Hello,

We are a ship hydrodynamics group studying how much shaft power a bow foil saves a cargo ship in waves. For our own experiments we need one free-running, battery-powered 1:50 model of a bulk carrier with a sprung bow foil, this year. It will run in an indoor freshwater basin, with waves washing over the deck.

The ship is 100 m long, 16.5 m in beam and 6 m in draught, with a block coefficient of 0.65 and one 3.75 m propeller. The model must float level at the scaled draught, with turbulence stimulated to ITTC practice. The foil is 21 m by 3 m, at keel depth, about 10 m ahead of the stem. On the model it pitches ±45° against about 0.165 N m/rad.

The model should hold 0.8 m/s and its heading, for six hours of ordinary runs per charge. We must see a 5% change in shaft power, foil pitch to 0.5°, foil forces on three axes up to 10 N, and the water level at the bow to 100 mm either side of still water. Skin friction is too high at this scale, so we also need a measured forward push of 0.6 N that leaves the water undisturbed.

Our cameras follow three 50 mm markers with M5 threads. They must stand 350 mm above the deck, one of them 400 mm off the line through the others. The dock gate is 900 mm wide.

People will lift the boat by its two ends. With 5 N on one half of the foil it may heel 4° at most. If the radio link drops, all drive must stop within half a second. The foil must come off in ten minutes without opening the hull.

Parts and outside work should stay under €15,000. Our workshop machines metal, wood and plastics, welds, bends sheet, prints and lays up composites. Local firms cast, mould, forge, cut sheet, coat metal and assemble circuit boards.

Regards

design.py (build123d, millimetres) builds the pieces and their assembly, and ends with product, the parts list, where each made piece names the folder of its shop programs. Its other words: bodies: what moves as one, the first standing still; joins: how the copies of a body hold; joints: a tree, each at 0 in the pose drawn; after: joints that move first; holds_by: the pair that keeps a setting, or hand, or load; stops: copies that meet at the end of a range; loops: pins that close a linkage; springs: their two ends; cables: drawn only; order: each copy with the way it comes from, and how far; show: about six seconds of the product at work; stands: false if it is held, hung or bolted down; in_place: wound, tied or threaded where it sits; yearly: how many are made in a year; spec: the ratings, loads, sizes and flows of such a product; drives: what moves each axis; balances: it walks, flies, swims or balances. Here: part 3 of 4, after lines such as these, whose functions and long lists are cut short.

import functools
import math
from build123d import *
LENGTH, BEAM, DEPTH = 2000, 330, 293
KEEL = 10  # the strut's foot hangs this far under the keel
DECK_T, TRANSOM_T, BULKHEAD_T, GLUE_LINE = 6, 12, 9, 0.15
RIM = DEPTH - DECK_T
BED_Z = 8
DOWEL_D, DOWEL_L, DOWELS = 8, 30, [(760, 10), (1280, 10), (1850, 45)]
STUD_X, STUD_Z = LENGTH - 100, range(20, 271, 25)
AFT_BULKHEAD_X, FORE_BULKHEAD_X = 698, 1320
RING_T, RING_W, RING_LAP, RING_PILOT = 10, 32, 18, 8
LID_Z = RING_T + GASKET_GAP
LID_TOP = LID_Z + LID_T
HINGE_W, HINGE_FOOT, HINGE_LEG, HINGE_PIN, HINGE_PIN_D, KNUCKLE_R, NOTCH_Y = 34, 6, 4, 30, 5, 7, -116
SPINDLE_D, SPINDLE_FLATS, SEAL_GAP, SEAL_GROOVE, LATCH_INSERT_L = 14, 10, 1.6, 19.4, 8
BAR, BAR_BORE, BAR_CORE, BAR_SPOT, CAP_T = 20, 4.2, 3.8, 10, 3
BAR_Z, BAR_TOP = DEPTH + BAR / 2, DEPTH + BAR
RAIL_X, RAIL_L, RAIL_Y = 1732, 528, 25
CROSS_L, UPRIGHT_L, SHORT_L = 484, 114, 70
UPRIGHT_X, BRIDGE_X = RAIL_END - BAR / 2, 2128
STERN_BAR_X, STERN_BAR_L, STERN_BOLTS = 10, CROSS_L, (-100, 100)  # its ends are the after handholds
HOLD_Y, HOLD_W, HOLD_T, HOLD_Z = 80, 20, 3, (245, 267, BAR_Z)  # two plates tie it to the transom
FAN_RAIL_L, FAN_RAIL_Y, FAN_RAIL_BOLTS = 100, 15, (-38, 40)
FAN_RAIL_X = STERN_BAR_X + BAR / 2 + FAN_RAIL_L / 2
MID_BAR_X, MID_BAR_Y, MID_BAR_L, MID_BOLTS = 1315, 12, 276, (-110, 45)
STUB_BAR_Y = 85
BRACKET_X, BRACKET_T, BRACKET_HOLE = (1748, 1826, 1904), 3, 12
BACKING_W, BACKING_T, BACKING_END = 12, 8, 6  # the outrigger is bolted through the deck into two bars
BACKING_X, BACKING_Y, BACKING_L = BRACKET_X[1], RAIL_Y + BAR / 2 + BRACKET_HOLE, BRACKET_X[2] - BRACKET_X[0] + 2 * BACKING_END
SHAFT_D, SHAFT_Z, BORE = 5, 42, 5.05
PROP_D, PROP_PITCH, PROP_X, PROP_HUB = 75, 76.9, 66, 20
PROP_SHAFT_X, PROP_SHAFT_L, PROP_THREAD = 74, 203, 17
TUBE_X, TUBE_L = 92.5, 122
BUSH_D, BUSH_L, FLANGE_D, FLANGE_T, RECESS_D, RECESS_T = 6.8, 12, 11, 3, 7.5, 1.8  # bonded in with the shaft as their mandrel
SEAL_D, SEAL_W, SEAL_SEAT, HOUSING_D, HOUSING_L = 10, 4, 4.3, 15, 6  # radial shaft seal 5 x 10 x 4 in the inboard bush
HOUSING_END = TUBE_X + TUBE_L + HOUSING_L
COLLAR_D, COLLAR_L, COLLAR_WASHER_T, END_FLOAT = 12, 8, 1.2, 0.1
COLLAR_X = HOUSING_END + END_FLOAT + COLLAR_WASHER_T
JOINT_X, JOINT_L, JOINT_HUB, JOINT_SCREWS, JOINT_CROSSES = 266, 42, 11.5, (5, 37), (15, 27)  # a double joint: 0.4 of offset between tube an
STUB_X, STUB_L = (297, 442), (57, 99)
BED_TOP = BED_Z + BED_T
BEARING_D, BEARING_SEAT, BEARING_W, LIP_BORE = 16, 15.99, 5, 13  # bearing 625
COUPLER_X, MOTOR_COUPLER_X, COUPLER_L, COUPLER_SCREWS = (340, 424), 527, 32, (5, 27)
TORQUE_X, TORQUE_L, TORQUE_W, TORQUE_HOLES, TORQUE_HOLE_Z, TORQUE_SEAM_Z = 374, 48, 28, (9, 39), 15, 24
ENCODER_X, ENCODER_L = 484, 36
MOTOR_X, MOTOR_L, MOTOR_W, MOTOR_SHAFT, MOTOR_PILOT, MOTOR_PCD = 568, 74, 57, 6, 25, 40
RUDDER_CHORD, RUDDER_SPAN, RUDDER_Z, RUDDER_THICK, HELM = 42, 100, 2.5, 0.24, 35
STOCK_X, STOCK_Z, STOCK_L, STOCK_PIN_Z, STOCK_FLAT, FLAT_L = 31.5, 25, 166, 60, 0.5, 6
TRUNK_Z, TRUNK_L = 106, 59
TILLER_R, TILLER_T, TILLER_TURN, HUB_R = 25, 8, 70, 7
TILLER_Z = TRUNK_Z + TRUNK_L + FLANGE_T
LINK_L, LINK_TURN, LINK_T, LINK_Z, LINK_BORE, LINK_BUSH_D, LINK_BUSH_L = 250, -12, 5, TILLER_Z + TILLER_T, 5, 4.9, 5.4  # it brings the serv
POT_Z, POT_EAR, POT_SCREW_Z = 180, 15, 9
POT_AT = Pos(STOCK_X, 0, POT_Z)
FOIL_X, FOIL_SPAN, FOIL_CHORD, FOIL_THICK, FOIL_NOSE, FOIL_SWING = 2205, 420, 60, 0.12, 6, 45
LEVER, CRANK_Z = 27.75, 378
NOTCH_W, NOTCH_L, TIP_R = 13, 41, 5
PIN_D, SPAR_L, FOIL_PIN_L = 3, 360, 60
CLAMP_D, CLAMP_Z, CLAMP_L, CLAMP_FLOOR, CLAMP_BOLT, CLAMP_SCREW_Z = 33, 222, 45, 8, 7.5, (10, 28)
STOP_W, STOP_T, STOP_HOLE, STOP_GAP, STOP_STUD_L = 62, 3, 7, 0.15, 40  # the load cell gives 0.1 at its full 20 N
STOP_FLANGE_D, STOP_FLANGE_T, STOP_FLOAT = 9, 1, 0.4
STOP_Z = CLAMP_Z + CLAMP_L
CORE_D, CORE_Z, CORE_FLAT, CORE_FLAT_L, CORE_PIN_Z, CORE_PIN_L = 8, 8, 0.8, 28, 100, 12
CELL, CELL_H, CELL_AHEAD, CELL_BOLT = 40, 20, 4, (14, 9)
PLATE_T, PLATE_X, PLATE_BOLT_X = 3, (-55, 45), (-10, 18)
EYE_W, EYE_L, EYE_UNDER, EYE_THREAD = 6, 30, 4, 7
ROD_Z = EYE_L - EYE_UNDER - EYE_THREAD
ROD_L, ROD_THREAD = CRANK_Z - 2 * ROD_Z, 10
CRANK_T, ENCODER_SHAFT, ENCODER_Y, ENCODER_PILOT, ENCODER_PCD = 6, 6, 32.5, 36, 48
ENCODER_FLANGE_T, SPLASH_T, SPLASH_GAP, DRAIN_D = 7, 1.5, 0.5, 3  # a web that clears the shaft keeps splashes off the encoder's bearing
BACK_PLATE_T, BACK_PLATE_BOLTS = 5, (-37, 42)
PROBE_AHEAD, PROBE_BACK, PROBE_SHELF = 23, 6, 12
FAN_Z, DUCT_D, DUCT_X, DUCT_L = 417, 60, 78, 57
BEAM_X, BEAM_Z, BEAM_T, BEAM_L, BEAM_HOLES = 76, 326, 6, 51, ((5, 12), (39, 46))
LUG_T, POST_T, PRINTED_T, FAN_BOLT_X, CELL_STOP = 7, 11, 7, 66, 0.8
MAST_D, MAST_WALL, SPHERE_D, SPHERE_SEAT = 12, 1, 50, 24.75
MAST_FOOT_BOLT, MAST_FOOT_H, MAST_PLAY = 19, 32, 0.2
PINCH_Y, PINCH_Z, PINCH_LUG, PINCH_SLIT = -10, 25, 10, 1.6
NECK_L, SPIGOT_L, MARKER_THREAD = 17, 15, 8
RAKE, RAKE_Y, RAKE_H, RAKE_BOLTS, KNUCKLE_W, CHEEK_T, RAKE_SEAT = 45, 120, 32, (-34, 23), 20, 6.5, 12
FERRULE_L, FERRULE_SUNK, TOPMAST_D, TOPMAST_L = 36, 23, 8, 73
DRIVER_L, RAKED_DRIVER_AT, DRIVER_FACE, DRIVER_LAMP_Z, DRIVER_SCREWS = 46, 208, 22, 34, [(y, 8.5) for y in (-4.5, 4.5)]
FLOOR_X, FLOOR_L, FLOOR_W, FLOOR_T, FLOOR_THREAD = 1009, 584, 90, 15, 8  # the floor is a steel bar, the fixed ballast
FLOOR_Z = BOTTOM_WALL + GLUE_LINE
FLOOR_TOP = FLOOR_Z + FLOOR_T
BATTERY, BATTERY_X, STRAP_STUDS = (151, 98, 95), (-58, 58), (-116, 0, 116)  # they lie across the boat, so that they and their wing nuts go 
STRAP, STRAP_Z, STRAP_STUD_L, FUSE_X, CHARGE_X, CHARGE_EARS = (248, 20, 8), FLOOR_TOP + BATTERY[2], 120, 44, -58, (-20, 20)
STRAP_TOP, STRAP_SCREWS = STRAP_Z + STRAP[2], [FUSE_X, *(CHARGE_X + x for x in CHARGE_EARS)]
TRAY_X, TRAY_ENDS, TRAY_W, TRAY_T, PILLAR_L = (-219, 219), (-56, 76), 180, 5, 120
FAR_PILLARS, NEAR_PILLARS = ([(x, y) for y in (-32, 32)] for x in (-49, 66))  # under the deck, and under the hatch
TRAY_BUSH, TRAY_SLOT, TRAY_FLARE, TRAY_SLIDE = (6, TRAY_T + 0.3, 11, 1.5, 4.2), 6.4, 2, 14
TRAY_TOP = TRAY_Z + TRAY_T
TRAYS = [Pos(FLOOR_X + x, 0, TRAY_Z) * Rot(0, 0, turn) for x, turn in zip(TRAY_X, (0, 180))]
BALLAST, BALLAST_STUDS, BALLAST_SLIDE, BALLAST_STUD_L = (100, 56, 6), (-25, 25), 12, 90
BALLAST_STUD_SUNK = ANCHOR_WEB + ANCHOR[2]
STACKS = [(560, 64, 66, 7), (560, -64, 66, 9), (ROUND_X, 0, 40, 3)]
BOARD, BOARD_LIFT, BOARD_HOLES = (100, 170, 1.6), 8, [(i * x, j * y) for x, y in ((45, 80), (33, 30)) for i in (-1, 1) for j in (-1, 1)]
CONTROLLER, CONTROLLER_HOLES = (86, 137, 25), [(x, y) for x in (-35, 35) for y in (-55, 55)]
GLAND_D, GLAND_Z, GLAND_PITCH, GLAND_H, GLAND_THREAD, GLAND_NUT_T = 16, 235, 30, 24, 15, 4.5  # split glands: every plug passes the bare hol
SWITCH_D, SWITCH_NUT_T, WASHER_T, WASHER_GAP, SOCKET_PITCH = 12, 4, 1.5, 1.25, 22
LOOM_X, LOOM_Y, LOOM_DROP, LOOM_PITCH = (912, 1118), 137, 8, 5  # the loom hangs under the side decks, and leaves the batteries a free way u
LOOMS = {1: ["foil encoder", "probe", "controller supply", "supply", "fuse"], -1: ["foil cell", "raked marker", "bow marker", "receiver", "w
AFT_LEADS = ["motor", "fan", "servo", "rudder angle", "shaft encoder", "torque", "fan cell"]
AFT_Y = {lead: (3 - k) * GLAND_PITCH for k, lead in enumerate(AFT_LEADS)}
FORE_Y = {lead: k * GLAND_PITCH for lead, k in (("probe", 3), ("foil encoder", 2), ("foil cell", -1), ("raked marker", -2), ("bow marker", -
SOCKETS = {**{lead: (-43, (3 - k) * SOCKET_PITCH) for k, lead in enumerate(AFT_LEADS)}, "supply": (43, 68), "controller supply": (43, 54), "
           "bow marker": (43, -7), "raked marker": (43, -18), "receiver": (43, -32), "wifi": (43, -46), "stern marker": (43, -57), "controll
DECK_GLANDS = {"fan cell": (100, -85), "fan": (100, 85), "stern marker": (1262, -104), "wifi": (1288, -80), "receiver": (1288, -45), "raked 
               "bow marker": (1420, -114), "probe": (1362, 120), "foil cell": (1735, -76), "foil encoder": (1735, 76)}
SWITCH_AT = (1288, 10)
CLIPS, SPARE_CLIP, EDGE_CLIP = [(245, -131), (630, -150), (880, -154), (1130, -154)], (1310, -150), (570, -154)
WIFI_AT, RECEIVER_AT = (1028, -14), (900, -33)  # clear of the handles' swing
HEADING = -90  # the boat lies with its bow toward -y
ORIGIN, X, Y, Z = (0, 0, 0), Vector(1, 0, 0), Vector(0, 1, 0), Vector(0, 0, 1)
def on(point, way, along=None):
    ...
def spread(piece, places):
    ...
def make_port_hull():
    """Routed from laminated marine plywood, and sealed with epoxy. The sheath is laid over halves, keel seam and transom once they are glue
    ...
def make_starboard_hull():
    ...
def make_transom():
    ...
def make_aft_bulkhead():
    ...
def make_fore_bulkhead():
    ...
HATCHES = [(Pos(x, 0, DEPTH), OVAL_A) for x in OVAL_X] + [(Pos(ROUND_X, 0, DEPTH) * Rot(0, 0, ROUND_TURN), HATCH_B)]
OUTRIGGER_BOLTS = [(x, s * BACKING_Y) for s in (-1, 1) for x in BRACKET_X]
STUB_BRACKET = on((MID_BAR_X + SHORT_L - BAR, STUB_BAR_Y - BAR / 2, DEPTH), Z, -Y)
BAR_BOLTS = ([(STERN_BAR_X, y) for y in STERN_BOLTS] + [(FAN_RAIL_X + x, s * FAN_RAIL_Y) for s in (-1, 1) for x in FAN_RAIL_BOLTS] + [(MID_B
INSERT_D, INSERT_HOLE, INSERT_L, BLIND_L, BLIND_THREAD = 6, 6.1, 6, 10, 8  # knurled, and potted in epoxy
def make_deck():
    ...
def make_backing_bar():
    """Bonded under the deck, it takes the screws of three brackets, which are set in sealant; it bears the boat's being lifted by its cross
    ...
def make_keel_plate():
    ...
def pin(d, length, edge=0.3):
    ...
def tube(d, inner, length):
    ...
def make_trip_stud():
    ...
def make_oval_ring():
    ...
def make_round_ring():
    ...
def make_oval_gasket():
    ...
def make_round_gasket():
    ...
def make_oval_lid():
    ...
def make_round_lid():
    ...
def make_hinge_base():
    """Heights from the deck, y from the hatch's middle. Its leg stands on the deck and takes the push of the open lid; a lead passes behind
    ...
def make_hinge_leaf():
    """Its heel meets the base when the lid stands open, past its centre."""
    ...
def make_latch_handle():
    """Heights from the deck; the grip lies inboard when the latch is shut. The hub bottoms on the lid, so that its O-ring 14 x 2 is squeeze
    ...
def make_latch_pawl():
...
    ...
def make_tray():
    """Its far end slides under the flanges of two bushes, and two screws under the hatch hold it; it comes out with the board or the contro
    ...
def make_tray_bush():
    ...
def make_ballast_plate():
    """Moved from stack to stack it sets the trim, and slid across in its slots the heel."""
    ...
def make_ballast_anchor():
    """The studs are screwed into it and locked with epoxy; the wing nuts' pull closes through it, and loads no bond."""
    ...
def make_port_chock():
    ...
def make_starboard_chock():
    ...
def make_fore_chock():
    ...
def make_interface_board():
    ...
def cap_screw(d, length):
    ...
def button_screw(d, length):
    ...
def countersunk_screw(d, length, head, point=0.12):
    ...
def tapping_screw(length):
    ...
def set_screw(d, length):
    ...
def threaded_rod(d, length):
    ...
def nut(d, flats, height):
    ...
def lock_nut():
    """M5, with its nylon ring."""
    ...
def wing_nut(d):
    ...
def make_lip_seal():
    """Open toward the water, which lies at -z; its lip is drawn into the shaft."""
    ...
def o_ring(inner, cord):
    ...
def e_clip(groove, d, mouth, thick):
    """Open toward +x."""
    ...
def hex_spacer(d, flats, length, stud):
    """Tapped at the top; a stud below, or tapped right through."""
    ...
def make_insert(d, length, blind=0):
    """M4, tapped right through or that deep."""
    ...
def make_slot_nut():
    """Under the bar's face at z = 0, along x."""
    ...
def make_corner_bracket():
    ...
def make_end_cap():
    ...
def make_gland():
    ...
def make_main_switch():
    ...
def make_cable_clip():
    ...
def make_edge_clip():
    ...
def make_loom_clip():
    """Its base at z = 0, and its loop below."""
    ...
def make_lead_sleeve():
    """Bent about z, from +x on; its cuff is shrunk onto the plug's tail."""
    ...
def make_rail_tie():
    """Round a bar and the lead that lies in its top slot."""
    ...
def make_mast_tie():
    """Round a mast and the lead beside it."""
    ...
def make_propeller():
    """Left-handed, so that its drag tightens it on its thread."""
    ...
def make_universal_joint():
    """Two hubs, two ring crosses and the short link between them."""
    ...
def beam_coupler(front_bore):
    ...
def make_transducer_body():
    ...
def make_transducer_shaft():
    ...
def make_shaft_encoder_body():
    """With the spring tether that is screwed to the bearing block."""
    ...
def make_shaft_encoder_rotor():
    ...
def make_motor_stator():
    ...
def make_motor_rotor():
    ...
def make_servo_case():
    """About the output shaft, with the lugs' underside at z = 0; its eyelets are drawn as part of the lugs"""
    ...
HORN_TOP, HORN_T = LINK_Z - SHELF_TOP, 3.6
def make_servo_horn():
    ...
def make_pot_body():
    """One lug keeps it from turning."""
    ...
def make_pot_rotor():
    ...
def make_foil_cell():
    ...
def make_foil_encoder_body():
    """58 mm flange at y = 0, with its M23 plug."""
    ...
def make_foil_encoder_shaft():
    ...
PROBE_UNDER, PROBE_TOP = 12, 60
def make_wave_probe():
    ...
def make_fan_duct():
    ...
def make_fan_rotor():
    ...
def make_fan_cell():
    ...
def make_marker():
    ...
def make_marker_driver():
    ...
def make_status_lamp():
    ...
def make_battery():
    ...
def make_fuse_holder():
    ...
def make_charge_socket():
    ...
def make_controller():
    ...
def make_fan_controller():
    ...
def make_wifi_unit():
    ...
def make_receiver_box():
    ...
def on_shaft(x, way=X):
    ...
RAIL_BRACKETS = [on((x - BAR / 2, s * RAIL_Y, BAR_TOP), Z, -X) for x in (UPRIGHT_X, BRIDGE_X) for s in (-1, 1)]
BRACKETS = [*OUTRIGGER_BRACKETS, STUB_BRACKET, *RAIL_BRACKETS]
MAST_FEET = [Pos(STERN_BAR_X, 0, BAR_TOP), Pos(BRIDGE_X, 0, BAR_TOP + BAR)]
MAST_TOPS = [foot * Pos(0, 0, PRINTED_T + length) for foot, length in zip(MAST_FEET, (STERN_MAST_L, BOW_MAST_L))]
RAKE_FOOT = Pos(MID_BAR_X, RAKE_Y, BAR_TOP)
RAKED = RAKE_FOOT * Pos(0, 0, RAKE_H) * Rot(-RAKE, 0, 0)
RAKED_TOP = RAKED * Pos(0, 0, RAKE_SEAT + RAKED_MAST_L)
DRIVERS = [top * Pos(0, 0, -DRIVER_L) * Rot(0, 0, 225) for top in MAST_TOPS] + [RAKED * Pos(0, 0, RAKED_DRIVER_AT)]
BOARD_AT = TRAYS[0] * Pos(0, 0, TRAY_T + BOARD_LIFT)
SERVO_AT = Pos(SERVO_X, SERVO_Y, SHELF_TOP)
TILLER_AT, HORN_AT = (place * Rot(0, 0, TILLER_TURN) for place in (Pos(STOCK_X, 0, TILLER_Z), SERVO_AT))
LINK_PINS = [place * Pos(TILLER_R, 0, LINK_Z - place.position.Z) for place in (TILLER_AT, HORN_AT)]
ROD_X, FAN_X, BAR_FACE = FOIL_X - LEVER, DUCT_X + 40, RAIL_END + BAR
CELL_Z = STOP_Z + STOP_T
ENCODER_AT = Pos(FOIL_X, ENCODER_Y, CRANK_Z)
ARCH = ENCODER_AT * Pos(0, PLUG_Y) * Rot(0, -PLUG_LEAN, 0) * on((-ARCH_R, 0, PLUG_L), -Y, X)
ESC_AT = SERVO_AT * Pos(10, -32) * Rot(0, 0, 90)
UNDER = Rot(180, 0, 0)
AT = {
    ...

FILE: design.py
    "Battery": [Pos(FLOOR_X + x, 0, FLOOR_TOP) * Rot(0, 0, -90) for x in BATTERY_X],
    "Strap stud": [Pos(FLOOR_X + x, 0, FLOOR_TOP - FLOOR_THREAD + STRAP_STUD_L) for x in STRAP_STUDS],
    "Wing nut": [Pos(FLOOR_X + x, 0, STRAP_TOP) * Rot(0, 0, 90) for x in STRAP_STUDS],
    "Ballast plate": [Pos(x, y, seat + k * BALLAST[2]) for x, y, seat, count in STACKS for k in range(count)],
    "Ballast anchor": [Pos(x, y, seat - BALLAST_STUD_SUNK) for x, y, seat, _ in STACKS],
    "Ballast stud": [Pos(x + stud, y, seat - BALLAST_STUD_SUNK + BALLAST_STUD_L) for x, y, seat, _ in STACKS for stud in BALLAST_STUDS],
    "Ballast washer": [Pos(x + stud, y, seat + count * BALLAST[2]) for x, y, seat, count in STACKS for stud in BALLAST_STUDS],
    "Tray": TRAYS,
    "Pillar": [t * Pos(x, y, -PILLAR_L) for t in TRAYS for x, y in FAR_PILLARS + NEAR_PILLARS],
    "Tray bush": [t * Pos(x, y, TRAY_BUSH[1]) for t in TRAYS for x, y in FAR_PILLARS],
    "Tray screw": [t * Pos(x, y, TRAY_T) for t in TRAYS for x, y in NEAR_PILLARS],
    "Board spacer": [TRAYS[0] * Pos(x, y, TRAY_T) for x, y in BOARD_HOLES],
    "Under screw": [t * Pos(p) * UNDER for t, holes in zip(TRAYS, (BOARD_HOLES, CONTROLLER_HOLES)) for p in holes],
    "Board screw": [BOARD_AT * Pos(x, y, BOARD[2]) for x, y in BOARD_HOLES],
    "Strap screw": [Pos(FLOOR_X + x, 0, STRAP_TOP + 3) for x in STRAP_SCREWS],
    "Rail": [on((RAIL_X + RAIL_L / 2, s * RAIL_Y, BAR_Z), X, Z) for s in (-1, 1)],
    "Upright": [Pos(UPRIGHT_X, s * RAIL_Y, BAR_TOP + UPRIGHT_L / 2) for s in (-1, 1)],
    "Short bar": [on((BRIDGE_X, 0, BAR_Z + BAR), Y, Z), on((MID_BAR_X + (BAR + SHORT_L) / 2, STUB_BAR_Y, BAR_Z), X, Z)],
    "Fan rail": [on((FAN_RAIL_X, s * FAN_RAIL_Y, BAR_Z), X, Z) for s in (-1, 1)],
    "End cap": [on((x, y + s * length / 2, BAR_Z), Y * s, Z) for s in (-1, 1) for x, y, length in ((BAR_FACE - BAR / 2, 0, CROSS_L), (STERN_BAR_X, 0, STERN_BAR_L), (MID_BAR_X, MID_BAR_Y, MID_BAR_L))]
               + [Pos(UPRIGHT_X, s * RAIL_Y, BAR_TOP + UPRIGHT_L) for s in (-1, 1)],
    "Corner bracket": BRACKETS,
    "Bracket side screw": [b * on((BRACKET_T, 0, BAR / 2), X) for b in BRACKETS],
    "Bracket foot screw": [b * Pos(BRACKET_HOLE, 0, BRACKET_T) for b in (STUB_BRACKET, *RAIL_BRACKETS)],
    "Backing bar": [Pos(BACKING_X, s * BACKING_Y, RIM - BACKING_T) for s in (-1, 1)],
    "Outrigger screw": [Pos(x, y, DEPTH + BRACKET_T) for x, y in OUTRIGGER_BOLTS],
    "Bracket side nut": [b * on((0, 0, BAR / 2), X, Z if b in RAIL_BRACKETS[:2] else Y) for b in BRACKETS],
    "Rail nut": [b * Pos(BRACKET_HOLE, 0) for b in RAIL_BRACKETS] + [on((FOIL_X + x, y, DEPTH), -Z, X) for x, y in PLATE_BOLTS],
    "Mount nut": [on((FOIL_X + BACK_FACE, s * RAIL_Y, CRANK_Z + z), -X, Z) for s in (-1, 1) for z in BACK_PLATE_BOLTS],
    "Foot nut": [f * on((0, s * MAST_FOOT_BOLT, 0), Z, Y) for f in MAST_FEET for s in (-1, 1)] + [RAKE_FOOT * on((0, y, 0), Z, Y) for y in RAKE_BOLTS]
                + [Pos(FAN_BOLT_X, s * FAN_RAIL_Y, BAR_TOP) for s in (-1, 1)],
    "Stern plate": [on((0, s * HOLD_Y, 0), -X, Z) for s in (-1, 1)],
    "Stern plate nut": [on((STERN_BAR_X - BAR / 2, s * HOLD_Y, BAR_Z), -X, Y) for s in (-1, 1)],
    "Stern plate screw": [on((-HOLD_T, s * HOLD_Y, z), -X) for s in (-1, 1) for z in HOLD_Z],
    "Bar washer": [Pos(x, y, BAR_Z + BAR_CORE) for x, y in BAR_BOLTS],
    "Bar bolt": [Pos(x, y, BAR_Z + BAR_CORE + 0.8) for x, y in BAR_BOLTS],
    "Cross bar screw": [on((BAR_FACE + PROBE_BACK, s * RAIL_Y, BAR_Z), X) for s in (-1, 1)],
    "Probe nut": [Pos(BAR_FACE + PROBE_AHEAD, 0, DEPTH + z) for z in (-4, PROBE_SHELF)],
    "Stop stud": [Pos(FOIL_X + x, y, DEPTH + 5.6) for x, y in PLATE_BOLTS],
    "Stop bush": [Pos(FOIL_X + x, y, CELL_Z + STOP_GAP) for x, y in PLATE_BOLTS],
    "Stop washer": [Pos(FOIL_X + x, y, STOP_Z - STOP_GAP - 0.8) for x, y in PLATE_BOLTS],
    "Stop nut, thread lock": [Pos(FOIL_X + x, y, z) for z in (DEPTH - PLATE_T - 3.2, CELL_Z + STOP_GAP + STOP_FLANGE_T, STOP_Z - STOP_GAP - 0.8 - 3.2) for x, y in PLATE_BOLTS],
    "Cell screw": [Pos(FOIL_X + x, y, DEPTH) for x, y in CELL_BOLTS],
    "Clamp screw": [Pos(FOIL_X + x, y, STOP_Z - CLAMP_FLOOR) * UNDER for x, y in CLAMP_BOLTS],
    "Core screw": [on((FOIL_X + CORE_D / 2 - CORE_FLAT + 12, 0, CLAMP_Z + z), X) for z in CLAMP_SCREW_Z],
    "Foil half": [Pos(FOIL_X, 0, 0), Pos(FOIL_X, 0, 0) * UNDER],
    "Rod end": [Pos(ROD_X, 0, 0), Pos(ROD_X, 0, CRANK_Z) * Rot(0, 180, 0)],
    "Spring sleeve": [on((ROD_X, s * (face + way * 0.05), z), Y * s * way) for s, z in ((1, 0), (-1, 0), (1, CRANK_Z)) for face, way in ((NOTCH_W, -1), (EYE_W / 2, 1))],
    "Encoder screw": [ENCODER_AT * on((x, -ENCODER_FLANGE_T, z), -Y) for x, z in ENCODER_HOLES],
    "Fan holder screw": [on((BEAM_X - LUG_T, 0, BEAM_Z + z), -X) for z in BEAM_HOLES[1]],
    "Fan post screw": [on((BEAM_X + BEAM_T + POST_T, 0, BEAM_Z + z), X) for z in BEAM_HOLES[0]],
    "Mast foot": MAST_FEET,
    "Mast screw": [f * on((BAR / 2, PINCH_Y, PINCH_Z), X) for f in MAST_FEET],
    "Mast nut": [f * on((-BAR / 2, PINCH_Y, PINCH_Z), -X) for f in MAST_FEET],
    "Marker stud": MAST_TOPS,
    "Marker": [top * Pos(0, 0, NECK_L + SPHERE_SEAT) for top in MAST_TOPS] + [RAKED_TOP * Pos(0, 0, TOPMAST_L + SPHERE_SEAT)],
    "Driver case": DRIVERS,
    "Marker driver": DRIVERS,
    "Driver screw": [case * on((DRIVER_FACE, y, z), X) for case in DRIVERS for y, z in DRIVER_SCREWS],
    "Status lamp": [case * on((DRIVER_FACE - 3, 0, DRIVER_LAMP_Z), X) for case in DRIVERS],
}
AT["Mount screw, thread lock"] = [nut_place * Pos(0, 0, BACK_PLATE_T) for nut_place in AT["Mount nut"]]
AT["Rod nut"] = [eye * Pos(0, 0, EYE_L - EYE_UNDER) for eye in AT["Rod end"]]
AT["Tray bush screw"] = [bush * Pos(0, 0, TRAY_BUSH[3]) for bush in AT["Tray bush"]]
AT["Ballast nut"] = [washer * Pos(0, 0, 1.6) for washer in AT["Ballast washer"]]
AT["Foot screw"] = [nut_place * Pos(0, 0, PRINTED_T) for nut_place in AT["Foot nut"]]
SPRING_Y = (EYE_W / 2 + NOTCH_W) / 2

if __name__ == "__main__":
    assembly = Compound(children=[
        Pos() * make_port_hull(),  # Port hull-1
        Pos() * make_starboard_hull(),  # Starboard hull-1
        *spread(pin(DOWEL_D, DOWEL_L, 1), AT["Dowel"]),  # Dowel
        Plane.YZ.location * make_transom(),  # Transom-1
        Plane.YZ.offset(AFT_BULKHEAD_X).location * make_aft_bulkhead(),  # Aft bulkhead-1
        Plane.YZ.offset(FORE_BULKHEAD_X).location * make_fore_bulkhead(),  # Fore bulkhead-1
        Pos(FLOOR_X, 0, FLOOR_Z) * make_keel_plate(),  # Keel plate-1
        Pos(0, 0, RIM) * make_deck(),  # Deck-1
        *spread(make_trip_stud(), AT["Trip stud"]),  # Trip stud
        *spread(make_insert(INSERT_D, INSERT_L), AT["Insert"]),  # Insert
        *spread(make_insert(INSERT_D, BLIND_L, BLIND_THREAD), AT["Blind insert"]),  # Blind insert
        *spread(make_insert(INSERT_D, BLIND_L, BLIND_THREAD), AT["Transom insert"]),  # Transom insert
        *spread(make_gland(), AT["Gland"]),  # Gland
        *spread(nut(GLAND_D, 22, GLAND_NUT_T), AT["Gland nut"]),  # Gland nut
        *spread(tube(22, GLAND_D, WASHER_T), AT["Gland seal"]),  # Gland seal
        Pos(*SWITCH_AT, DEPTH + WASHER_GAP) * make_main_switch(),  # Main switch-1
        Pos(*SWITCH_AT, DEPTH) * tube(16, SWITCH_D, WASHER_T),  # Switch seal-1
        Pos(*SWITCH_AT, RIM - SWITCH_NUT_T) * nut(SWITCH_D, 17, SWITCH_NUT_T),  # Switch nut-1
        *spread(make_loom_clip(), AT["Loom clip"]),  # Loom clip
        *spread(make_rail_tie(), AT["Rail tie"]),  # Rail tie
        *spread(make_mast_tie(), AT["Mast tie"]),  # Mast tie
        ARCH * make_lead_sleeve(),  # Lead sleeve-1
        *spread(make_cable_clip(), AT["Cable clip"]),  # Cable clip
        Pos(*EDGE_CLIP, DEPTH) * make_edge_clip(),  # Edge clip-1
        *spread(make_oval_ring(), AT["Oval ring"]),  # Oval ring
        *spread(make_oval_gasket(), AT["Oval gasket"]),  # Oval gasket
        *spread(make_oval_lid(), AT["Oval lid"]),  # Oval lid
        HATCHES[2][0] * make_round_ring(),  # Round ring-1
        HATCHES[2][0] * Pos(0, 0, RING_T) * make_round_gasket(),  # Round gasket-1
        HATCHES[2][0] * Pos(0, 0, LID_Z) * make_round_lid(),  # Round lid-1
        *spread(tapping_screw(13), AT["Ring screw"]),  # Ring screw
        *spread(make_hinge_base(), AT["Hinge base"]),  # Hinge base
        *spread(make_hinge_leaf(), AT["Hinge leaf"]),  # Hinge leaf
        *spread(pin(HINGE_PIN_D, HINGE_PIN), AT["Hinge pin"]),  # Hinge pin
        *spread(tapping_screw(13), AT["Base screw"]),  # Base screw

        *spread(tapping_screw(9.5), AT["Leaf screw"]),  # Leaf screw
        *spread(make_latch_handle(), AT["Latch handle"]),  # Latch handle
        *spread(make_latch_pawl(), AT["Latch pawl"]),  # Latch pawl
        *spread(o_ring(SPINDLE_D, 2), AT["Latch seal"]),  # Latch seal
        *spread(make_insert(5, LATCH_INSERT_L), AT["Latch insert"]),  # Latch insert
        *spread(button_screw(4, 16), AT["Latch screw, thread lock"]),  # Latch screw, thread lock
        on_shaft(TUBE_X) * make_stern_tube(),  # Stern tube-1
        *spread(make_tube_bush(), AT["Tube bush"]),  # Tube bush
        on_shaft(TUBE_X + TUBE_L) * make_seal_bush(),  # Seal bush-1
        on_shaft(HOUSING_END - SEAL_SEAT) * make_lip_seal(),  # Shaft seal-1
        Pos(STOCK_X, 0, TILLER_Z - 1) * o_ring(SHAFT_D, 1.5),  # Stock seal-1
        on_shaft(PROP_SHAFT_X) * make_propeller_shaft(),  # Propeller shaft-1
        Pos(PROP_X + PROP_HUB / 2, 0, SHAFT_Z) * make_propeller(),  # Propeller-1
        on_shaft(PROP_X + PROP_HUB) * nut(5, 8, 2.5),  # Propeller nut, thread lock-1
        on_shaft(TUBE_X - FLANGE_T - 1) * tube(10, 5.3, 1),  # Thrust washer-1
        on_shaft(COLLAR_X - COLLAR_WASHER_T) * tube(HOUSING_D, 5.3, COLLAR_WASHER_T),  # Collar washer-1
        on_shaft(COLLAR_X) * make_thrust_collar(),  # Thrust collar-1
        Pos(JOINT_X, 0, SHAFT_Z) * make_universal_joint(),  # Universal joint-1
        Pos(0, 0, BED_Z) * make_drive_bed(),  # Drive bed-1
        *spread(make_bearing_block(), AT["Bearing block"]),  # Bearing block
        *spread(tube(BEARING_D, 8.6, BEARING_W), AT["Bearing outer ring"]),  # Bearing outer ring
        *spread(tube(8.5, SHAFT_D, BEARING_W), AT["Bearing inner ring"]),  # Bearing inner ring
        *spread(make_bearing_spacer(), AT["Bearing spacer"]),  # Bearing spacer
        on_shaft(STUB_X[0]) * make_aft_stub(),  # Aft stub shaft-1
        on_shaft(STUB_X[1]) * make_fore_stub(),  # Fore stub shaft-1
        *spread(beam_coupler(SHAFT_D), AT["Coupler"]),  # Coupler
        Pos(MOTOR_COUPLER_X, 0, SHAFT_Z) * beam_coupler(MOTOR_SHAFT),  # Motor coupler-1
        *spread(set_screw(4, 8), AT["Coupler screw"]),  # Coupler screw
        *spread(set_screw(3, 4), AT["Set screw"]),  # Set screw
        Pos(TORQUE_X, 0, SHAFT_Z) * make_transducer_body(),  # Torque transducer body-1
        Pos(TORQUE_X, 0, SHAFT_Z) * make_transducer_shaft(),  # Torque transducer shaft-1
        Pos(TORQUE_X, 0, BED_TOP) * make_torque_stay(),  # Torque stay-1
        Pos(ENCODER_X, 0, SHAFT_Z) * make_shaft_encoder_body(),  # Shaft encoder body-1
        Pos(ENCODER_X, 0, SHAFT_Z) * make_shaft_encoder_rotor(),  # Shaft encoder rotor-1
        Pos(MOTOR_X, 0, SHAFT_Z) * make_motor_mount(),  # Motor mount-1
        Pos(MOTOR_X, 0, SHAFT_Z) * make_motor_stator(),  # Motor stator-1
        Pos(MOTOR_X, 0, SHAFT_Z) * make_motor_rotor(),  # Motor rotor-1
        *spread(cap_screw(3, 12), AT["Bed screw"]),  # Bed screw
        *spread(button_screw(3, 6), AT["Stay screw"]),  # Stay screw
        *spread(cap_screw(4, 12), AT["Motor screw"]),  # Motor screw
        Pos(STOCK_X, 0, RUDDER_Z) * make_rudder_blade(),  # Rudder blade-1
        Pos(STOCK_X, 0, STOCK_Z) * Rot(0, 0, STOCK_TURN) * make_rudder_stock(),  # Rudder stock-1
        on((STOCK_X, -4, STOCK_PIN_Z), Y) * pin(2, 8, 0.2),  # Rudder pin-1
        Pos(STOCK_X, 0, TRUNK_Z) * make_rudder_tube(),  # Rudder tube-1
        TILLER_AT * make_tiller(),  # Tiller-1
        Pos(LINK_PINS[0].position) * Rot(0, 0, LINK_TURN) * Pos(LINK_L / 2, 0, 0.2) * make_rudder_link(),  # Rudder link-1
        *spread(make_link_bush(), AT["Link bush"]),  # Link bush
        *spread(button_screw(3, 10), AT["Link screw, thread lock"]),  # Link screw, thread lock
        Pos() * make_servo_shelf(),  # Servo shelf-1
        Pos() * make_potentiometer_bracket(),  # Potentiometer bracket-1
        *spread(countersunk_screw(3, 16, 6, 1.2), AT["Transom screw"]),  # Transom screw
        SERVO_AT * make_servo_case(),  # Servo case-1
        HORN_AT * make_servo_horn(),  # Servo horn-1
        *spread(tapping_screw(9.5), AT["Servo screw"]),  # Servo screw
        POT_AT * make_pot_body(),  # Rudder potentiometer body-1
        POT_AT * make_pot_rotor(),  # Rudder potentiometer rotor-1
        Pos(FLOOR_X, 0, FLOOR_TOP) * make_battery_frame(),  # Battery frame-1
        *spread(make_battery(), AT["Battery"]),  # Battery
        Pos(FLOOR_X, 0, STRAP_Z) * make_battery_strap(),  # Battery strap-1
        *spread(threaded_rod(4, STRAP_STUD_L), AT["Strap stud"]),  # Strap stud
        *spread(wing_nut(4), AT["Wing nut"]),  # Wing nut
        Pos(FLOOR_X + FUSE_X, 0, STRAP_TOP) * make_fuse_holder(),  # Fuse holder-1
        Pos(FLOOR_X + CHARGE_X, 0, STRAP_TOP) * make_charge_socket(),  # Charging socket-1
        Pos() * make_port_chock(),  # Port chock-1
        Pos() * make_starboard_chock(),  # Starboard chock-1
        Pos() * make_fore_chock(),  # Fore chock-1
        *spread(make_ballast_anchor(), AT["Ballast anchor"]),  # Ballast anchor
        *spread(make_ballast_plate(), AT["Ballast plate"]),  # Ballast plate
        *spread(threaded_rod(6, BALLAST_STUD_L), AT["Ballast stud"]),  # Ballast stud
        *spread(tube(12, 6.4, 1.6), AT["Ballast washer"]),  # Ballast washer
        *spread(wing_nut(6), AT["Ballast nut"]),  # Ballast nut
        *spread(make_tray(), AT["Tray"]),  # Tray
        *spread(hex_spacer(4, 7, PILLAR_L, INSERT_L), AT["Pillar"]),  # Pillar
        *spread(make_tray_bush(), AT["Tray bush"]),  # Tray bush
        *spread(button_screw(4, 16), AT["Tray bush screw"]),  # Tray bush screw
        *spread(button_screw(4, 10), AT["Tray screw"]),  # Tray screw
        *spread(hex_spacer(3, 5.5, BOARD_LIFT, 0), AT["Board spacer"]),  # Board spacer
        *spread(button_screw(3, 8), AT["Under screw"]),  # Under screw
        *spread(button_screw(3, 6), AT["Board screw"]),  # Board screw
        *spread(button_screw(3, 10), AT["Strap screw"]),  # Strap screw
        BOARD_AT * make_interface_board(),  # Interface board-1
        Pos(FLOOR_X + TRAY_X[1], 0, TRAY_TOP) * make_controller(),  # Controller-1
        ESC_AT * make_fan_controller(),  # Fan speed controller-1
        Pos(*WIFI_AT, DEPTH + LID_TOP) * make_wifi_unit(),  # Wireless unit-1
        Pos(*RECEIVER_AT, DEPTH + LID_TOP) * make_receiver_box(),  # Radio receiver-1
        *spread(make_rail(), AT["Rail"]),  # Rail
        on((BAR_FACE - BAR / 2, 0, BAR_Z), Y, X) * make_cross_bar(),  # Cross bar-1
        *spread(make_upright(), AT["Upright"]),  # Upright
        *spread(make_short_bar(), AT["Short bar"]),  # Short bar
        on((STERN_BAR_X, 0, BAR_Z), Y, Z) * make_stern_bar(),  # Stern bar-1
        *spread(make_fan_rail(), AT["Fan rail"]),  # Fan rail
        on((MID_BAR_X, MID_BAR_Y, BAR_Z), Y, Z) * make_mid_bar(),  # Mid bar-1
        *spread(make_stern_plate(), AT["Stern plate"]),  # Stern plate
        *spread(make_slot_nut(), AT["Stern plate nut"]),  # Stern plate nut
        *spread(button_screw(4, 8), AT["Stern plate screw"]),  # Stern plate screw
        *spread(make_end_cap(), AT["End cap"]),  # End cap
        *spread(make_corner_bracket(), AT["Corner bracket"]),  # Corner bracket
        *spread(button_screw(4, 8), AT["Bracket side screw"]),  # Bracket side screw
        *spread(button_screw(4, 8), AT["Bracket foot screw"]),  # Bracket foot screw
        *spread(make_backing_bar(), AT["Backing bar"]),  # Backing bar
        *spread(button_screw(4, 16), AT["Outrigger screw"]),  # Outrigger screw
        *spread(make_slot_nut(), AT["Bracket side nut"]),  # Bracket side nut
        *spread(make_slot_nut(), AT["Rail nut"]),  # Rail nut
        *spread(make_slot_nut(), AT["Mount nut"]),  # Mount nut
        *spread(make_slot_nut(), AT["Foot nut"]),  # Foot nut
        *spread(tube(9, 4.3, 0.8), AT["Bar washer"]),  # Bar washer
        *spread(cap_screw(4, 20), AT["Bar bolt"]),  # Bar bolt
        *spread(button_screw(5, 35), AT["Cross bar screw"]),  # Cross bar screw
        Pos(BAR_FACE, 0, DEPTH) * make_probe_bracket(),  # Probe bracket-1
        Pos(BAR_FACE + PROBE_AHEAD, 0, DEPTH) * make_wave_probe(),  # Wave probe-1
        *spread(nut(18, 24, 4), AT["Probe nut"]),  # Probe nut
        Pos(FOIL_X, 0, DEPTH - PLATE_T) * make_cell_plate(),  # Cell plate-1
        *spread(threaded_rod(4, STOP_STUD_L), AT["Stop stud"]),  # Stop stud
        *spread(nut(4, 7, 3.2), AT["Stop nut, thread lock"]),  # Stop nut, thread lock
        *spread(make_stop_bush(), AT["Stop bush"]),  # Stop bush
        *spread(tube(9, 4.3, 0.8), AT["Stop washer"]),  # Stop washer
        Pos(FOIL_X, 0, STOP_Z) * make_stop_plate(),  # Stop plate-1
        Pos(FOIL_X, 0, CELL_Z) * make_foil_cell(),  # Foil load cell-1
        *spread(button_screw(3, 8), AT["Cell screw"]),  # Cell screw
        Pos(FOIL_X, 0, CLAMP_Z) * make_strut_clamp(),  # Strut clamp-1
        *spread(cap_screw(3, 16), AT["Clamp screw"]),  # Clamp screw
        *spread(set_screw(4, 12), AT["Core screw"]),  # Core screw
        Pos(FOIL_X, 0, CORE_Z) * make_strut_core(),  # Strut core-1
        Pos(FOIL_X, 0, 0) * make_strut_fairing(),  # Strut fairing-1
        on((FOIL_X, -CORE_PIN_L / 2, CORE_PIN_Z), Y) * pin(2, CORE_PIN_L, 0.2),  # Strut pin-1
        on((FOIL_X, PIVOT_BUSH_L / 2, 0), -Y) * make_pivot_bush(),  # Pivot bush-1
        *spread(make_foil_half(), AT["Foil half"]),  # Foil half
        on((FOIL_X, 0, 0), Y) * make_foil_spar(),  # Foil spar-1
        on((ROD_X, -FOIL_PIN_L / 2, 0), Y) * pin(PIN_D, FOIL_PIN_L),  # Foil pin-1
        Pos(ROD_X, 0, ROD_Z) * make_pitch_rod(),  # Pitch rod-1
        *spread(make_rod_end(), AT["Rod end"]),  # Rod end
        *spread(nut(PIN_D, 5.5, 1.5), AT["Rod nut"]),  # Rod nut
        *spread(make_spring_sleeve(), AT["Spring sleeve"]),  # Spring sleeve
        on((ROD_X, SPRING_Y, 0), Y, Z) * make_bottom_spring(),  # Bottom spring-1
        on((ROD_X, SPRING_Y, CRANK_Z), Y, -Z) * make_top_spring(),  # Top spring-1
        on((FOIL_X, NOTCH_W, CRANK_Z), Y, -X) * make_crank(),  # Crank-1
        on((ROD_X, NOTCH_W + CRANK_T, CRANK_Z), -Y) * make_crank_pin(),  # Crank pin-1
        on((ROD_X, NOTCH_W + CRANK_T - CLIP_Z - 0.025, CRANK_Z), -Y, -Z) * e_clip(CLIP_GROOVE, 6, 1.94, CLIP_T),  # Crank clip-1
        Pos(FOIL_X, 0, CRANK_Z) * make_encoder_mount(),  # Encoder mount-1
        *spread(button_screw(4, 10), AT["Mount screw, thread lock"]),  # Mount screw, thread lock
        ENCODER_AT * make_foil_encoder_body(),  # Foil encoder body-1
        ENCODER_AT * make_foil_encoder_shaft(),  # Foil encoder shaft-1
        *spread(cap_screw(3, 12), AT["Encoder screw"]),  # Encoder screw
        Pos() * make_fan_foot(),  # Fan foot-1
        Pos(BEAM_X, 0, BEAM_Z) * make_fan_cell(),  # Fan load cell-1
        Pos() * make_fan_holder(),  # Fan holder-1
        Pos(DUCT_X, 0, FAN_Z) * make_fan_duct(),  # Fan duct-1
        Pos(FAN_X, 0, FAN_Z) * make_fan_rotor(),  # Fan rotor-1
        *spread(cap_screw(3, 12), AT["Fan holder screw"]),  # Fan holder screw
        *spread(cap_screw(3, 16), AT["Fan post screw"]),  # Fan post screw
        *spread(button_screw(4, 12), AT["Foot screw"]),  # Foot screw
        *spread(make_mast_foot(), AT["Mast foot"]),  # Mast foot
        *spread(cap_screw(3, 25), AT["Mast screw"]),  # Mast screw
        *spread(nut(3, 5.5, 2.4), AT["Mast nut"]),  # Mast nut
        MAST_FEET[0] * Pos(0, 0, PRINTED_T) * make_stern_mast(),  # Stern mast-1
        MAST_FEET[1] * Pos(0, 0, PRINTED_T) * make_bow_mast(),  # Bow mast-1
        *spread(make_marker_stud(), AT["Marker stud"]),  # Marker stud
        RAKE_FOOT * make_rake_bracket(),  # Rake bracket-1
        RAKED * make_rake_knuckle(),  # Rake knuckle-1
        RAKED * on((KNUCKLE_W / 2 + CHEEK_T, 0, 0), X) * button_screw(5, 40),  # Rake bolt-1
        RAKED * on((-KNUCKLE_W / 2 - CHEEK_T, 0, 0), -X) * lock_nut(),  # Rake nut-1
        RAKED * Pos(0, 0, RAKE_SEAT) * make_raked_mast(),  # Raked mast-1
        RAKED_TOP * Pos(0, 0, -FERRULE_SUNK) * make_ferrule(),  # Ferrule-1
        RAKED_TOP * make_topmast(),  # Topmast-1
        *spread(make_marker(), AT["Marker"]),  # Marker
        *spread(make_driver_case(), AT["Driver case"]),  # Driver case
        *spread(make_marker_driver(), AT["Marker driver"]),  # Marker driver
        *spread(button_screw(3, 6), AT["Driver screw"]),  # Driver screw
        *spread(make_status_lamp(), AT["Status lamp"]),  # Status lamp
    ])
    assembly.location = Pos(0, 0, KEEL) * Rot(0, 0, HEADING)


# ======== The product ========
def each(name, *numbers):
    """The names of a piece's copies: all of them, or those numbered."""
    return [f"{name}-{n}" for n in numbers or range(1, len(AT.get(name, [0])) + 1)]


def span(name, first, last):
    return each(name, *range(first, last + 1))


def one(*names):
    return [copy for name in names for copy in each(name)]


def toward(way):
    """A direction of the hull's frame in the product's."""
    return [round(v, 6) for v in Vector(way).rotate(Axis.Z, HEADING)]


def at(*point):
    return toward((point[0].position if len(point) == 1 else Vector(point)) + Z * KEEL)


def made(material, finish, **more):
    return {"material": material, "finish": finish, **more}


def bought(name, finish, grams, material=None, *threads):
    return {"bought": name, "finish": finish, "grams": grams} | ({"material": material} if material else {}) | ({"threads": list(threads)} if threads else {})


def thread(d, start, way, length, male=False, pitch=None):
    return {"male": male, "d": d, "pitch": pitch or {3: 0.5, 4: 0.7, 5: 0.8}[d], "from": list(start), "to": list(Vector(start) + way * length)}


def put(copies, way=None, travel=40, path=None):
    if isinstance(copies, str):
        copies = [copies] if copies[0] == "@" else each(copies)
    return {"put": copies} | ({"path": [toward(move) for move in path]} if path else {"from": toward(way), "travel": travel} if way else {})


def group(name, *steps):
    return {"group": name, "steps": list(steps)}


def joined(kind, many, others):
    return [[a, others if isinstance(others, str) else others[k], kind] for k, a in enumerate(many)]


PLY, ALU, PROFILE, STEEL, ACETAL, BRASS = "plywood", "aluminium 6061-T6", "aluminium 6063-T6", "stainless steel 316", "acetal (POM)", "brass C360"
SPRING_STEEL = "stainless spring steel 301"
BLUE, DECK_WOOD, BLACK, ROYAL, WHITE = "#0b3f8f paint", "#e0ad8a paint", "#202022 plastic", "#17279a plastic", "#f2f2f0 plastic"
SILVER, BRIGHT, MAST_BLACK = "aluminium", "stainless steel", "#18181a anodised"

MADE = {
    "Port hull": made(PLY, BLUE), "Starboard hull": made(PLY, BLUE), "Transom": made(PLY, BLUE), "Deck": made(PLY, DECK_WOOD),
    "Aft bulkhead": made(PLY, PLY), "Fore bulkhead": made(PLY, PLY), "Keel plate": made("mild steel S235", "grey paint"), "Trip stud": made(BRASS, BLUE),
    "Oval ring": made("ABS", BLACK), "Round ring": made("ABS", BLACK), "Oval lid": made(PLY, "#353538 paint"), "Round lid": made(PLY, "#353538 paint"),
    "Oval gasket": made("foam", "black rubber"), "Round gasket": made("foam", "black rubber"), "Latch handle": made("PA12", BLACK), "Latch pawl": made("PA12", BLACK),
    "Hinge base": made("PA12", BLACK), "Hinge leaf": made("PA12", BLACK), "Stern tube": made(STEEL, BRIGHT), "Rudder tube": made(STEEL, BRIGHT), "Tube bush": made("phosphor bronze", "bronze"),
    "Seal bush": made("phosphor bronze", "bronze"),
    "Propeller shaft": made(STEEL, BRIGHT, threads=[thread(5, ORIGIN, Z, PROP_THREAD - 2, True)]),
    "Thrust collar": made(BRASS, "brass"), "Drive bed": made(ALU, SILVER), "Bearing block": made(ALU, SILVER), "Bearing spacer": made(ALU, SILVER),
    "Aft stub shaft": made(STEEL, BRIGHT), "Fore stub shaft": made(STEEL, BRIGHT), "Torque stay": made("aluminium 5052-H32", SILVER), "Motor mount": made(ALU, SILVER),
    "Rudder blade": made("PLA", "#d9d9d6 plastic"), "Rudder stock": made(STEEL, BRIGHT), "Tiller": made(ALU, SILVER), "Rudder link": made(ACETAL, WHITE),
    "Link bush": made(BRASS, "brass"), **{name: made("PETG", BLACK) for name in ("Servo shelf", "Potentiometer bracket", "Port chock", "Starboard chock", "Fore chock")},
    "Battery frame": made(PLY, PLY), "Battery strap": made("phenolic laminate", "#6b3d1e plastic"), "Ballast plate": made("mild steel S235", "grey paint"), "Tray": made(ACETAL, WHITE),
    "Tray bush": made(BRASS, "brass"), "Ballast anchor": made("mild steel S235", "grey paint"), "Backing bar": made(ALU, SILVER), "Interface board": made("FR4", "green"),
    **{name: made(PROFILE, SILVER) for name in ("Rail", "Cross bar", "Upright", "Short bar", "Stern bar", "Fan rail", "Mid bar")},
    "Probe bracket": made("PETG", "#e6cf3c plastic"), "Stern plate": made(ALU, SILVER), "Cell plate": made(ALU, MAST_BLACK), "Stop plate": made(ALU, MAST_BLACK), "Stop bush": made(STEEL, BRIGHT),
    "Strut clamp": made(ALU, "#17279a anodised"), "Strut core": made(STEEL, BRIGHT),
    "Strut fairing": made("PA12", ROYAL), "Pivot bush": made(ACETAL, BLACK), "Foil half": made("PLA", "#e0261c paint"), "Foil spar": made(SPRING_STEEL, BRIGHT),
    "Pitch rod": made(STEEL, BRIGHT, threads=[thread(3, ORIGIN, Z, ROD_THREAD, True), thread(3, (0, 0, ROD_L), -Z, ROD_THREAD, True)]),
    "Rod end": made(ACETAL, BLACK, threads=[thread(3, (0, 0, EYE_L - EYE_UNDER), -Z, EYE_THREAD + 1)]), "Spring sleeve": made(ACETAL, BLACK),
    "Bottom spring": made(SPRING_STEEL, BRIGHT, flexible=True), "Top spring": made(SPRING_STEEL, BRIGHT, flexible=True),
    "Crank": made(ALU, SILVER), "Crank pin": made(STEEL, BRIGHT), "Encoder mount": made("PA12", BLACK), "Fan foot": made("PETG", ROYAL), "Fan holder": made("PETG", ROYAL),
    "Mast foot": made("PETG", BLACK), "Stern mast": made(ALU, MAST_BLACK), "Bow mast": made(ALU, MAST_BLACK), "Raked mast": made(ALU, MAST_BLACK),
    "Marker stud": made(ALU, MAST_BLACK), "Topmast": made(ALU, MAST_BLACK), "Ferrule": made("ABS", WHITE), "Driver case": made("PETG", BLACK),
    "Rake bracket": made("PETG", "#e39a88 plastic"), "Rake knuckle": made("PA12", WHITE),
}
MOTOR = "brushless DC motor 24 V 30 W, 85 mN m at 3410 rpm, with Hall sensors, built-in drive and torque limit input 0 to 10 V (Crouzet 80140)"
SERVO = "standard RC servo 5 V, 0.75 N m stall, with potentiometer and aluminium horn"
FAN = "ducted fan 56 mm with brushless motor 24 V 25 W"
TRANSDUCER = "rotary torque transducer 0.1 N m, full bridge 5 V"
SHAFT_ENCODER = "hollow-shaft optical encoder 38 mm, 2500 pulses, 5 V"
# The index is set to the level foil, and gives the count its zero. Nothing rubs on the shaft: against the springs, 1 mN m leaves the foil within 0.35 degrees.
FOIL_ENCODER = "low-torque optical encoder 58 mm, 2048 pulses and index, 5 V, shielded bearings and no shaft seal, starting torque 1 mN m at most, IP54"
BEARING = "sealed ball bearing 625-2RS, 5 x 16 x 5"
POT = "hollow-shaft rotary potentiometer 5 k"
DRIVER = "potted marker lamp driver with status LED, 12 V 0.5 W"
SLOT_NUT = bought("slot nut M4 for 20 mm profile, slot 6", BRIGHT, 2, STEEL, thread(4, (0, 0, -0.4), -Z, 5))
# The machine screws of the drive line and the steering are set with medium thread lock; those of the fan, which pass through PETG, have a nylon patch.
STANDARD = {
    "ISO4762 M3x12": ["Bed screw", "Encoder screw", "Fan holder screw"], "ISO4762 M3x16": ["Clamp screw", "Fan post screw"], "ISO4762 M4x12": ["Motor screw"], "ISO4762 M3x25": ["Mast screw"], "ISO4032 M3": ["Mast nut"],
    "ISO7380 M3x6": ["Stay screw", "Board screw", "Driver screw"], "ISO7380 M3x8": ["Under screw", "Cell screw"], "ISO7380 M3x10": ["Link screw, thread lock", "Strap screw"],
    "ISO7380 M4x8": ["Bracket side screw", "Bracket foot screw", "Stern plate screw"], "ISO7380 M4x10": ["Tray screw", "Mount screw, thread lock"], "ISO7380 M4x12": ["Foot screw"], "ISO4762 M4x20": ["Bar bolt"],
    "ISO7380 M5x35": ["Cross bar screw"], "ISO7380 M5x40": ["Rake bolt"], "ISO4026 M3x4": ["Set screw"], "ISO4026 M4x8": ["Coupler screw"], "ISO4026 M4x12": ["Core screw"],
    "TAPPING 2.9x9.5": ["Leaf screw", "Servo screw"], "TAPPING 2.9x13": ["Ring screw", "Base screw"], "ISO7380 M4x16": ["Latch screw, thread lock", "Tray bush screw", "Outrigger screw"], "WOOD 3x16": ["Transom screw"],
    "ROD M4x120": ["Strap stud"], "ROD M4x40": ["Stop stud"], "ROD M6x90": ["Ballast stud"], "ISO4032 M4": ["Stop nut, thread lock"], "ISO7040 M5": ["Rake nut"], "ISO4035 M5": ["Propeller nut, thread lock"], "ISO4035 M3": ["Rod nut"],
    "DIN315 M4": ["Wing nut"], "DIN315 M6": ["Ballast nut"], "ISO7089 M4": ["Bar washer", "Stop washer"], "ISO7089 M6": ["Ballast washer"],
    "ISO2338 2x8": ["Rudder pin"], "ISO2338 2x12": ["Strut pin"], "ISO2338 5x30": ["Hinge pin"], "ISO2338 3x60": ["Foil pin"],
}
BOUGHT = {
    **{name: {"bought": size, "material": STEEL, "finish": BRIGHT} for size, names in STANDARD.items() for name in names},
    "Thrust washer": {"bought": "NYLON M5"}, "Stock seal": {"bought": "ORING 5x1.5", "material": "rubber NBR"}, "Latch seal": {"bought": "ORING 14x2", "material": "rubber EPDM"},
    "Shaft seal": bought("radial shaft seal 5 x 10 x 4 with stainless garter spring", "black rubber", 0.4, "rubber NBR"), "Collar washer": bought("large nylon washer 5.3 x 15 x 1.2", WHITE, 0.2, "PA6"),
    "Bearing outer ring": bought(BEARING, BRIGHT, 3.4, "stainless steel 420"), "Bearing inner ring": bought(BEARING, BRIGHT, 1.4, "stainless steel 420"),
    "Dowel": bought("fluted beech dowel 8 x 30", "beech", 1, "beech"),
    "Insert": bought("knurled brass insert for wood M4 x 6", "brass", 0.8, BRASS, thread(4, ORIGIN, -Z, INSERT_L)),
    **{name: bought("knurled brass insert with closed end M4 x 10", "brass", 1.4, BRASS, thread(4, ORIGIN, -Z, BLIND_THREAD)) for name in ("Blind insert", "Transom insert")},
    "Latch insert": {"bought": "INSERT M4x8"}, "Crank clip": {"bought": "DIN6799 2.3", "material": SPRING_STEEL},
    "Gland": bought("split cable gland M16 x 1.5 for leads with plugs, slit grommet 4 to 6.5 mm, IP68", BLACK, 9, "PA6", thread(GLAND_D, ORIGIN, -Z, GLAND_THREAD, True, 1.5)),
    "Gland seal": bought("flat sealing washer for M16 gland, 22 x 16 x 1.5", "black rubber", 0.3, "rubber NBR"),
    "Gland nut": bought("split lock nut M16 x 1.5", BLACK, 1.5, "PA6", thread(GLAND_D, ORIGIN, Z, GLAND_NUT_T, False, 1.5)),
    "Switch seal": bought("flat sealing washer 16 x 12 x 1.5", "black rubber", 0.1, "rubber NBR"),
    "Switch nut": bought("lock nut M12 x 1.5", BLACK, 1, "PA6", thread(SWITCH_D, ORIGIN, Z, SWITCH_NUT_T, False, 1.5)),
    "Loom clip": bought("self-adhesive loom clip 16, base 20 x 20", BLACK, 2, "PA6"),
    **{name: bought("cable tie 2.5 x 100", "#e6cf3c plastic", 0.3, "PA6") | {"flexible": True} for name in ("Rail tie", "Mast tie")},
    "Lead sleeve": bought("heat-shrink sleeve 16 to 4, 80 long", "#e2b93b plastic", 1, "LDPE"),
    "Main switch": bought("sealed toggle switch 24 V 15 A, main switch and emergency stop", "black rubber", 20, None, thread(12, ORIGIN, -Z, 15, True, 1.5)),
    "Cable clip": bought("self-adhesive cable clip 4, base 16 x 16", "#2b45c8 plastic", 0.8, "PA6"), "Edge clip": bought("self-adhesive edge cable clip 4", BLACK, 3, "PA6"),
    "Propeller": bought("four-blade brass propeller 75 mm, pitch ratio 1.025, left hand, M5", "brass", 50, "brass CC754S", thread(5, (PROP_HUB / 2, 0, 0), -X, 14)),
    "Universal joint": bought("double universal joint 5 to 5 mm, 14 x 42", "brass", 25, BRASS, *[thread(3, (x, 0, 6.5), -Z, 4) for x in JOINT_SCREWS]),
    "Coupler": bought("flexible beam coupler 25 x 32, 5 to 5 mm", SILVER, 36, ALU, *[thread(4, (x, 0, 12.5), -Z, 10) for x in COUPLER_SCREWS]),
    "Motor coupler": bought("flexible beam coupler 25 x 32, 5 to 6 mm", SILVER, 36, ALU, *[thread(4, (x, 0, 12.5), -Z, 10) for x in COUPLER_SCREWS]),
    "Torque transducer body": bought(TRANSDUCER, "#1c2590 paint", 150, ALU, *[thread(3, (x, TORQUE_W / 2, TORQUE_HOLE_Z), -Y, 8) for x in TORQUE_HOLES]),
    "Torque transducer shaft": bought(TRANSDUCER, BRIGHT, 30, STEEL),
    "Shaft encoder body": bought(SHAFT_ENCODER, "#14661c paint", 80, ALU),
    "Shaft encoder rotor": bought(SHAFT_ENCODER, BRIGHT, 25, STEEL, thread(3, (ENCODER_L + 3.2, 0, 6.5), -Z, 4)),
    "Motor stator": bought(MOTOR, "#c9302c paint", 720, ALU, *[thread(4, (0, y, z), X, 8) for y, z in MOTOR_HOLES]), "Motor rotor": bought(MOTOR, BRIGHT, 180, STEEL),
    "Servo case": bought(SERVO, BLACK, 50), "Servo horn": bought(SERVO, SILVER, 6, ALU, thread(3, (TILLER_R, 0, HORN_TOP), -Z, HORN_T)),
    "Rudder potentiometer body": bought(POT, BLACK, 6), "Rudder potentiometer rotor": bought(POT, "brass", 4, BRASS, thread(3, (6.5, 0, POT_SCREW_Z), -X, 4)),
    "Battery": bought("sealed lead-acid battery 12 V 12 Ah", "#2a2a2c plastic", 3900),
    "Fuse holder": bought("blade fuse holder with fuse 32 V 5 A", BLACK, 15), "Charging socket": bought("polarised charging socket XT60 in a surface housing, 24 V 30 A", "#e6cf3c plastic", 14),
    "Pillar": bought("hexagon spacer M4 x 120, male and female", SILVER, 14, ALU, thread(4, ORIGIN, -Z, INSERT_L, True), thread(4, (0, 0, PILLAR_L), -Z, 10)),
    "Board spacer": bought("hexagon spacer M3 x 8", "brass", 1.3, BRASS, thread(3, ORIGIN, Z, BOARD_LIFT)),
    "Controller": bought("real-time controller with accelerometer 8 g and Wi-Fi, 12 V 4 W (myRIO-1900)", "#d8dadc plastic", 193, None, *[thread(3, (x, y, 0), Z, 7) for x, y in CONTROLLER_HOLES]),
    "Fan speed controller": bought("brushless speed controller 24 V 12 A", "#b02020 plastic", 22),
    "Wireless unit": bought("Wi-Fi mesh unit 120 mm, 12 V 4 W", WHITE, 240), "Radio receiver": bought("radio control receiver 2.4 GHz 5 V in a sealed box", WHITE, 70),
    "End cap": bought("end cap with ribbed peg for 20 mm profile", BLACK, 1.2, "PA6"), "Corner bracket": bought("corner bracket 20 x 20 for slot 6", SILVER, 6, "aluminium A380"),
    "Bracket side nut": SLOT_NUT, "Rail nut": SLOT_NUT, "Mount nut": SLOT_NUT, "Foot nut": SLOT_NUT, "Stern plate nut": SLOT_NUT,
    "Wave probe": bought("ultrasonic distance sensor M18, 35 to 300 mm, 24 V", "#77797c paint", 60, STEEL, thread(18, (0, 0, -PROBE_UNDER), Z, 44, True, 1)),  # still water lies 161 below it
    "Probe nut": bought("sensor nut M18 x 1", BRIGHT, 7, STEEL, thread(18, ORIGIN, Z, 4, False, 1)),
    "Foil load cell": bought("three-axis load cell 20 N, 40 x 40 x 20, sealed against immersion to IP67, 5 V, half bridges completed in the cell, a signal pair for each axis", "#3a3a3e paint", 85, ALU, *[thread(3, (x, y, 0), Z, 7) for x, y in CLAMP_BOLTS], *[thread(3, (x, y, CELL_H), -Z, 7) for x, y in CELL_BOLTS]),
    "Foil encoder body": bought(FOIL_ENCODER, "#b4b6b8 paint", 290, ALU, *[thread(3, (x, 0, z), Y, 8) for x, z in ENCODER_HOLES]), "Foil encoder shaft": bought(FOIL_ENCODER, BRIGHT, 20, STEEL),
    "Fan load cell": bought("bar load cell 5 N, full bridge 5 V", SILVER, 9, ALU, *[thread(3, (0, 0, z), X, BEAM_T) for z in sum(BEAM_HOLES, ())]),
    "Fan duct": bought(FAN, "#141414 plastic", 62, "ABS"), "Fan rotor": bought(FAN, "#141414 plastic", 22),
    "Marker": bought("active tracking marker sphere 50 mm with infrared LEDs 0.3 W, M5", WHITE, 18, "PC", thread(5, (0, 0, -SPHERE_SEAT), Z, MARKER_THREAD + 2)),

    "Marker driver": bought(DRIVER, BLACK, 8, None, *[thread(3, (19, y, z), -X, 5) for y, z in DRIVER_SCREWS]), "Status lamp": bought(DRIVER, "#ff3020 plastic", 0.2),
}

HULL = ["Port hull-1", "Starboard hull-1"]
DECK_GLAND_COUNT, STUD_COUNT = len(DECK_GLANDS), len(STUD_Z)
DECK_INSERT, CHOCKS = one("Insert", "Blind insert"), one("Port chock", "Starboard chock", "Fore chock")
LIDS, RINGS, GASKETS = one("Oval lid", "Round lid"), one("Oval ring", "Round ring"), one("Oval gasket", "Round gasket")
LID_NAMES, LID_LATCHES = ["aft lid", "middle lid", "fore lid"], [(1, 2), (3, 4), (5,)]
MASTS = one("Stern mast", "Bow mast", "Raked mast")
RAKE_WAY = RAKED.z_axis.direction
STOP_NUTS = [span("Stop nut, thread lock", first, first + 3) for first in (1, 5, 9)]  # under the cell plate, over the stop bushes, and under their washers
AFT_GLANDS, FORE_GLANDS = (range(DECK_GLAND_COUNT + first, DECK_GLAND_COUNT + first + len(leads)) for first, leads in ((1, AFT_LEADS), (1 + len(AFT_LEADS), FORE_Y)))


def bearing_steps(k, end, stub):
    """The bearings go onto the bare stub, which stands on the anvil, by a sleeve that bears on both rings and stops on the stub's end.
    That spindle is then pressed into the block by its outer rings and their spacer, down to the lip, so that no press force passes the balls."""
    pair = [each("Bearing outer ring", n) + each("Bearing inner ring", n) for n in (2 * k - 1, 2 * k)]
    return [group(f"{end} spindle", put(stub), put(pair[0], -X), put(each("Bearing spacer", k), X, 80), put(pair[1], X, 80)),
            group(f"{end} block", put(each("Bearing block", k)), put(f"@{end} spindle", X, 50))]


def driver_steps(k):
    return [put(each("Marker driver", k + 1), -DRIVERS[k].z_axis.direction, 50), put(each("Status lamp", k + 1) + span("Driver screw", 2 * k + 1, 2 * k + 2), DRIVERS[k].x_axis.direction, 10)]


def lead(d, finish, *points):
    """A cable through (point, direction or None, body) stations; plain points lie on the hull."""
    stations = [(p, None, "hull") if isinstance(p[0], (int, float)) else (*p, "hull")[:3] for p in points]
    return {"d": d, "finish": finish, "through": [[body, at(*p), *([toward(way)] if way else [])] for p, way, body in stations]}


def socket(name):
    p = (BOARD_AT * Pos(*SOCKETS[name], BOARD[2])).position
    return [(tuple(p), Z), (tuple(p + Z * 22), Z)]


def aft(name):
    """From the board through the aft bulkhead's gland."""
    return [*socket(name), ((AFT_BULKHEAD_X + 16, AFT_Y[name], GLAND_Z), -X), ((AFT_BULKHEAD_X - GLAND_H - 3, AFT_Y[name], GLAND_Z), -X)]


def loom(name):
    """Forward through the clips under a side deck."""
    side = 1 if name in LOOMS[1] else -1
    row, column = divmod(LOOMS[side].index(name), 3)
    return [((x, side * (LOOM_Y + (column - 1) * LOOM_PITCH), RIM - LOOM_DROP + (row - 0.5) * LOOM_PITCH), X) for x in LOOM_X]


def along_side(name):
    """From the board, out past the batteries' end and into the loom."""
    x, (_, y, z) = BOARD_AT.position.X + SOCKETS[name][0], loom(name)[0][0]
    return [*socket(name), (x + 6, (SOCKETS[name][1] + y) / 2, z - 30), *loom(name)]


def forward(name):
    return [*along_side(name), ((FORE_BULKHEAD_X - 14, FORE_Y[name], GLAND_Z), X), ((FORE_BULKHEAD_X + BULKHEAD_T + GLAND_H + 3, FORE_Y[name], GLAND_Z), X)]


def through_deck(name):
    return [((*DECK_GLANDS[name], RIM - 12), Z), ((*DECK_GLANDS[name], DEPTH + GLAND_H + 3), Z)]


def in_slot(side, *stations):
    """Forward in a rail's top slot, under its ties."""
    return [((x, side * RAIL_Y, BAR_TOP - 2.8), X) for x in stations]


def on_driver(k, *points):
    """Stations beside a mast: how far from its axis, and how far above the foot of its driver."""
    return [(tuple((DRIVERS[k] * Pos(x, 0, z)).position), DRIVERS[k].z_axis.direction) for x, z in points]


def up_mast(k, *heights):
    return on_driver(k, *((8.5, h) for h in heights), (15, -8), (15, 0))


def tab(battery, side):
    """Both tabs lie to port, plus forward (1) and minus aft (-1)."""
    return (FLOOR_X + BATTERY_X[battery] + side * 32, 63, STRAP_Z + 5)
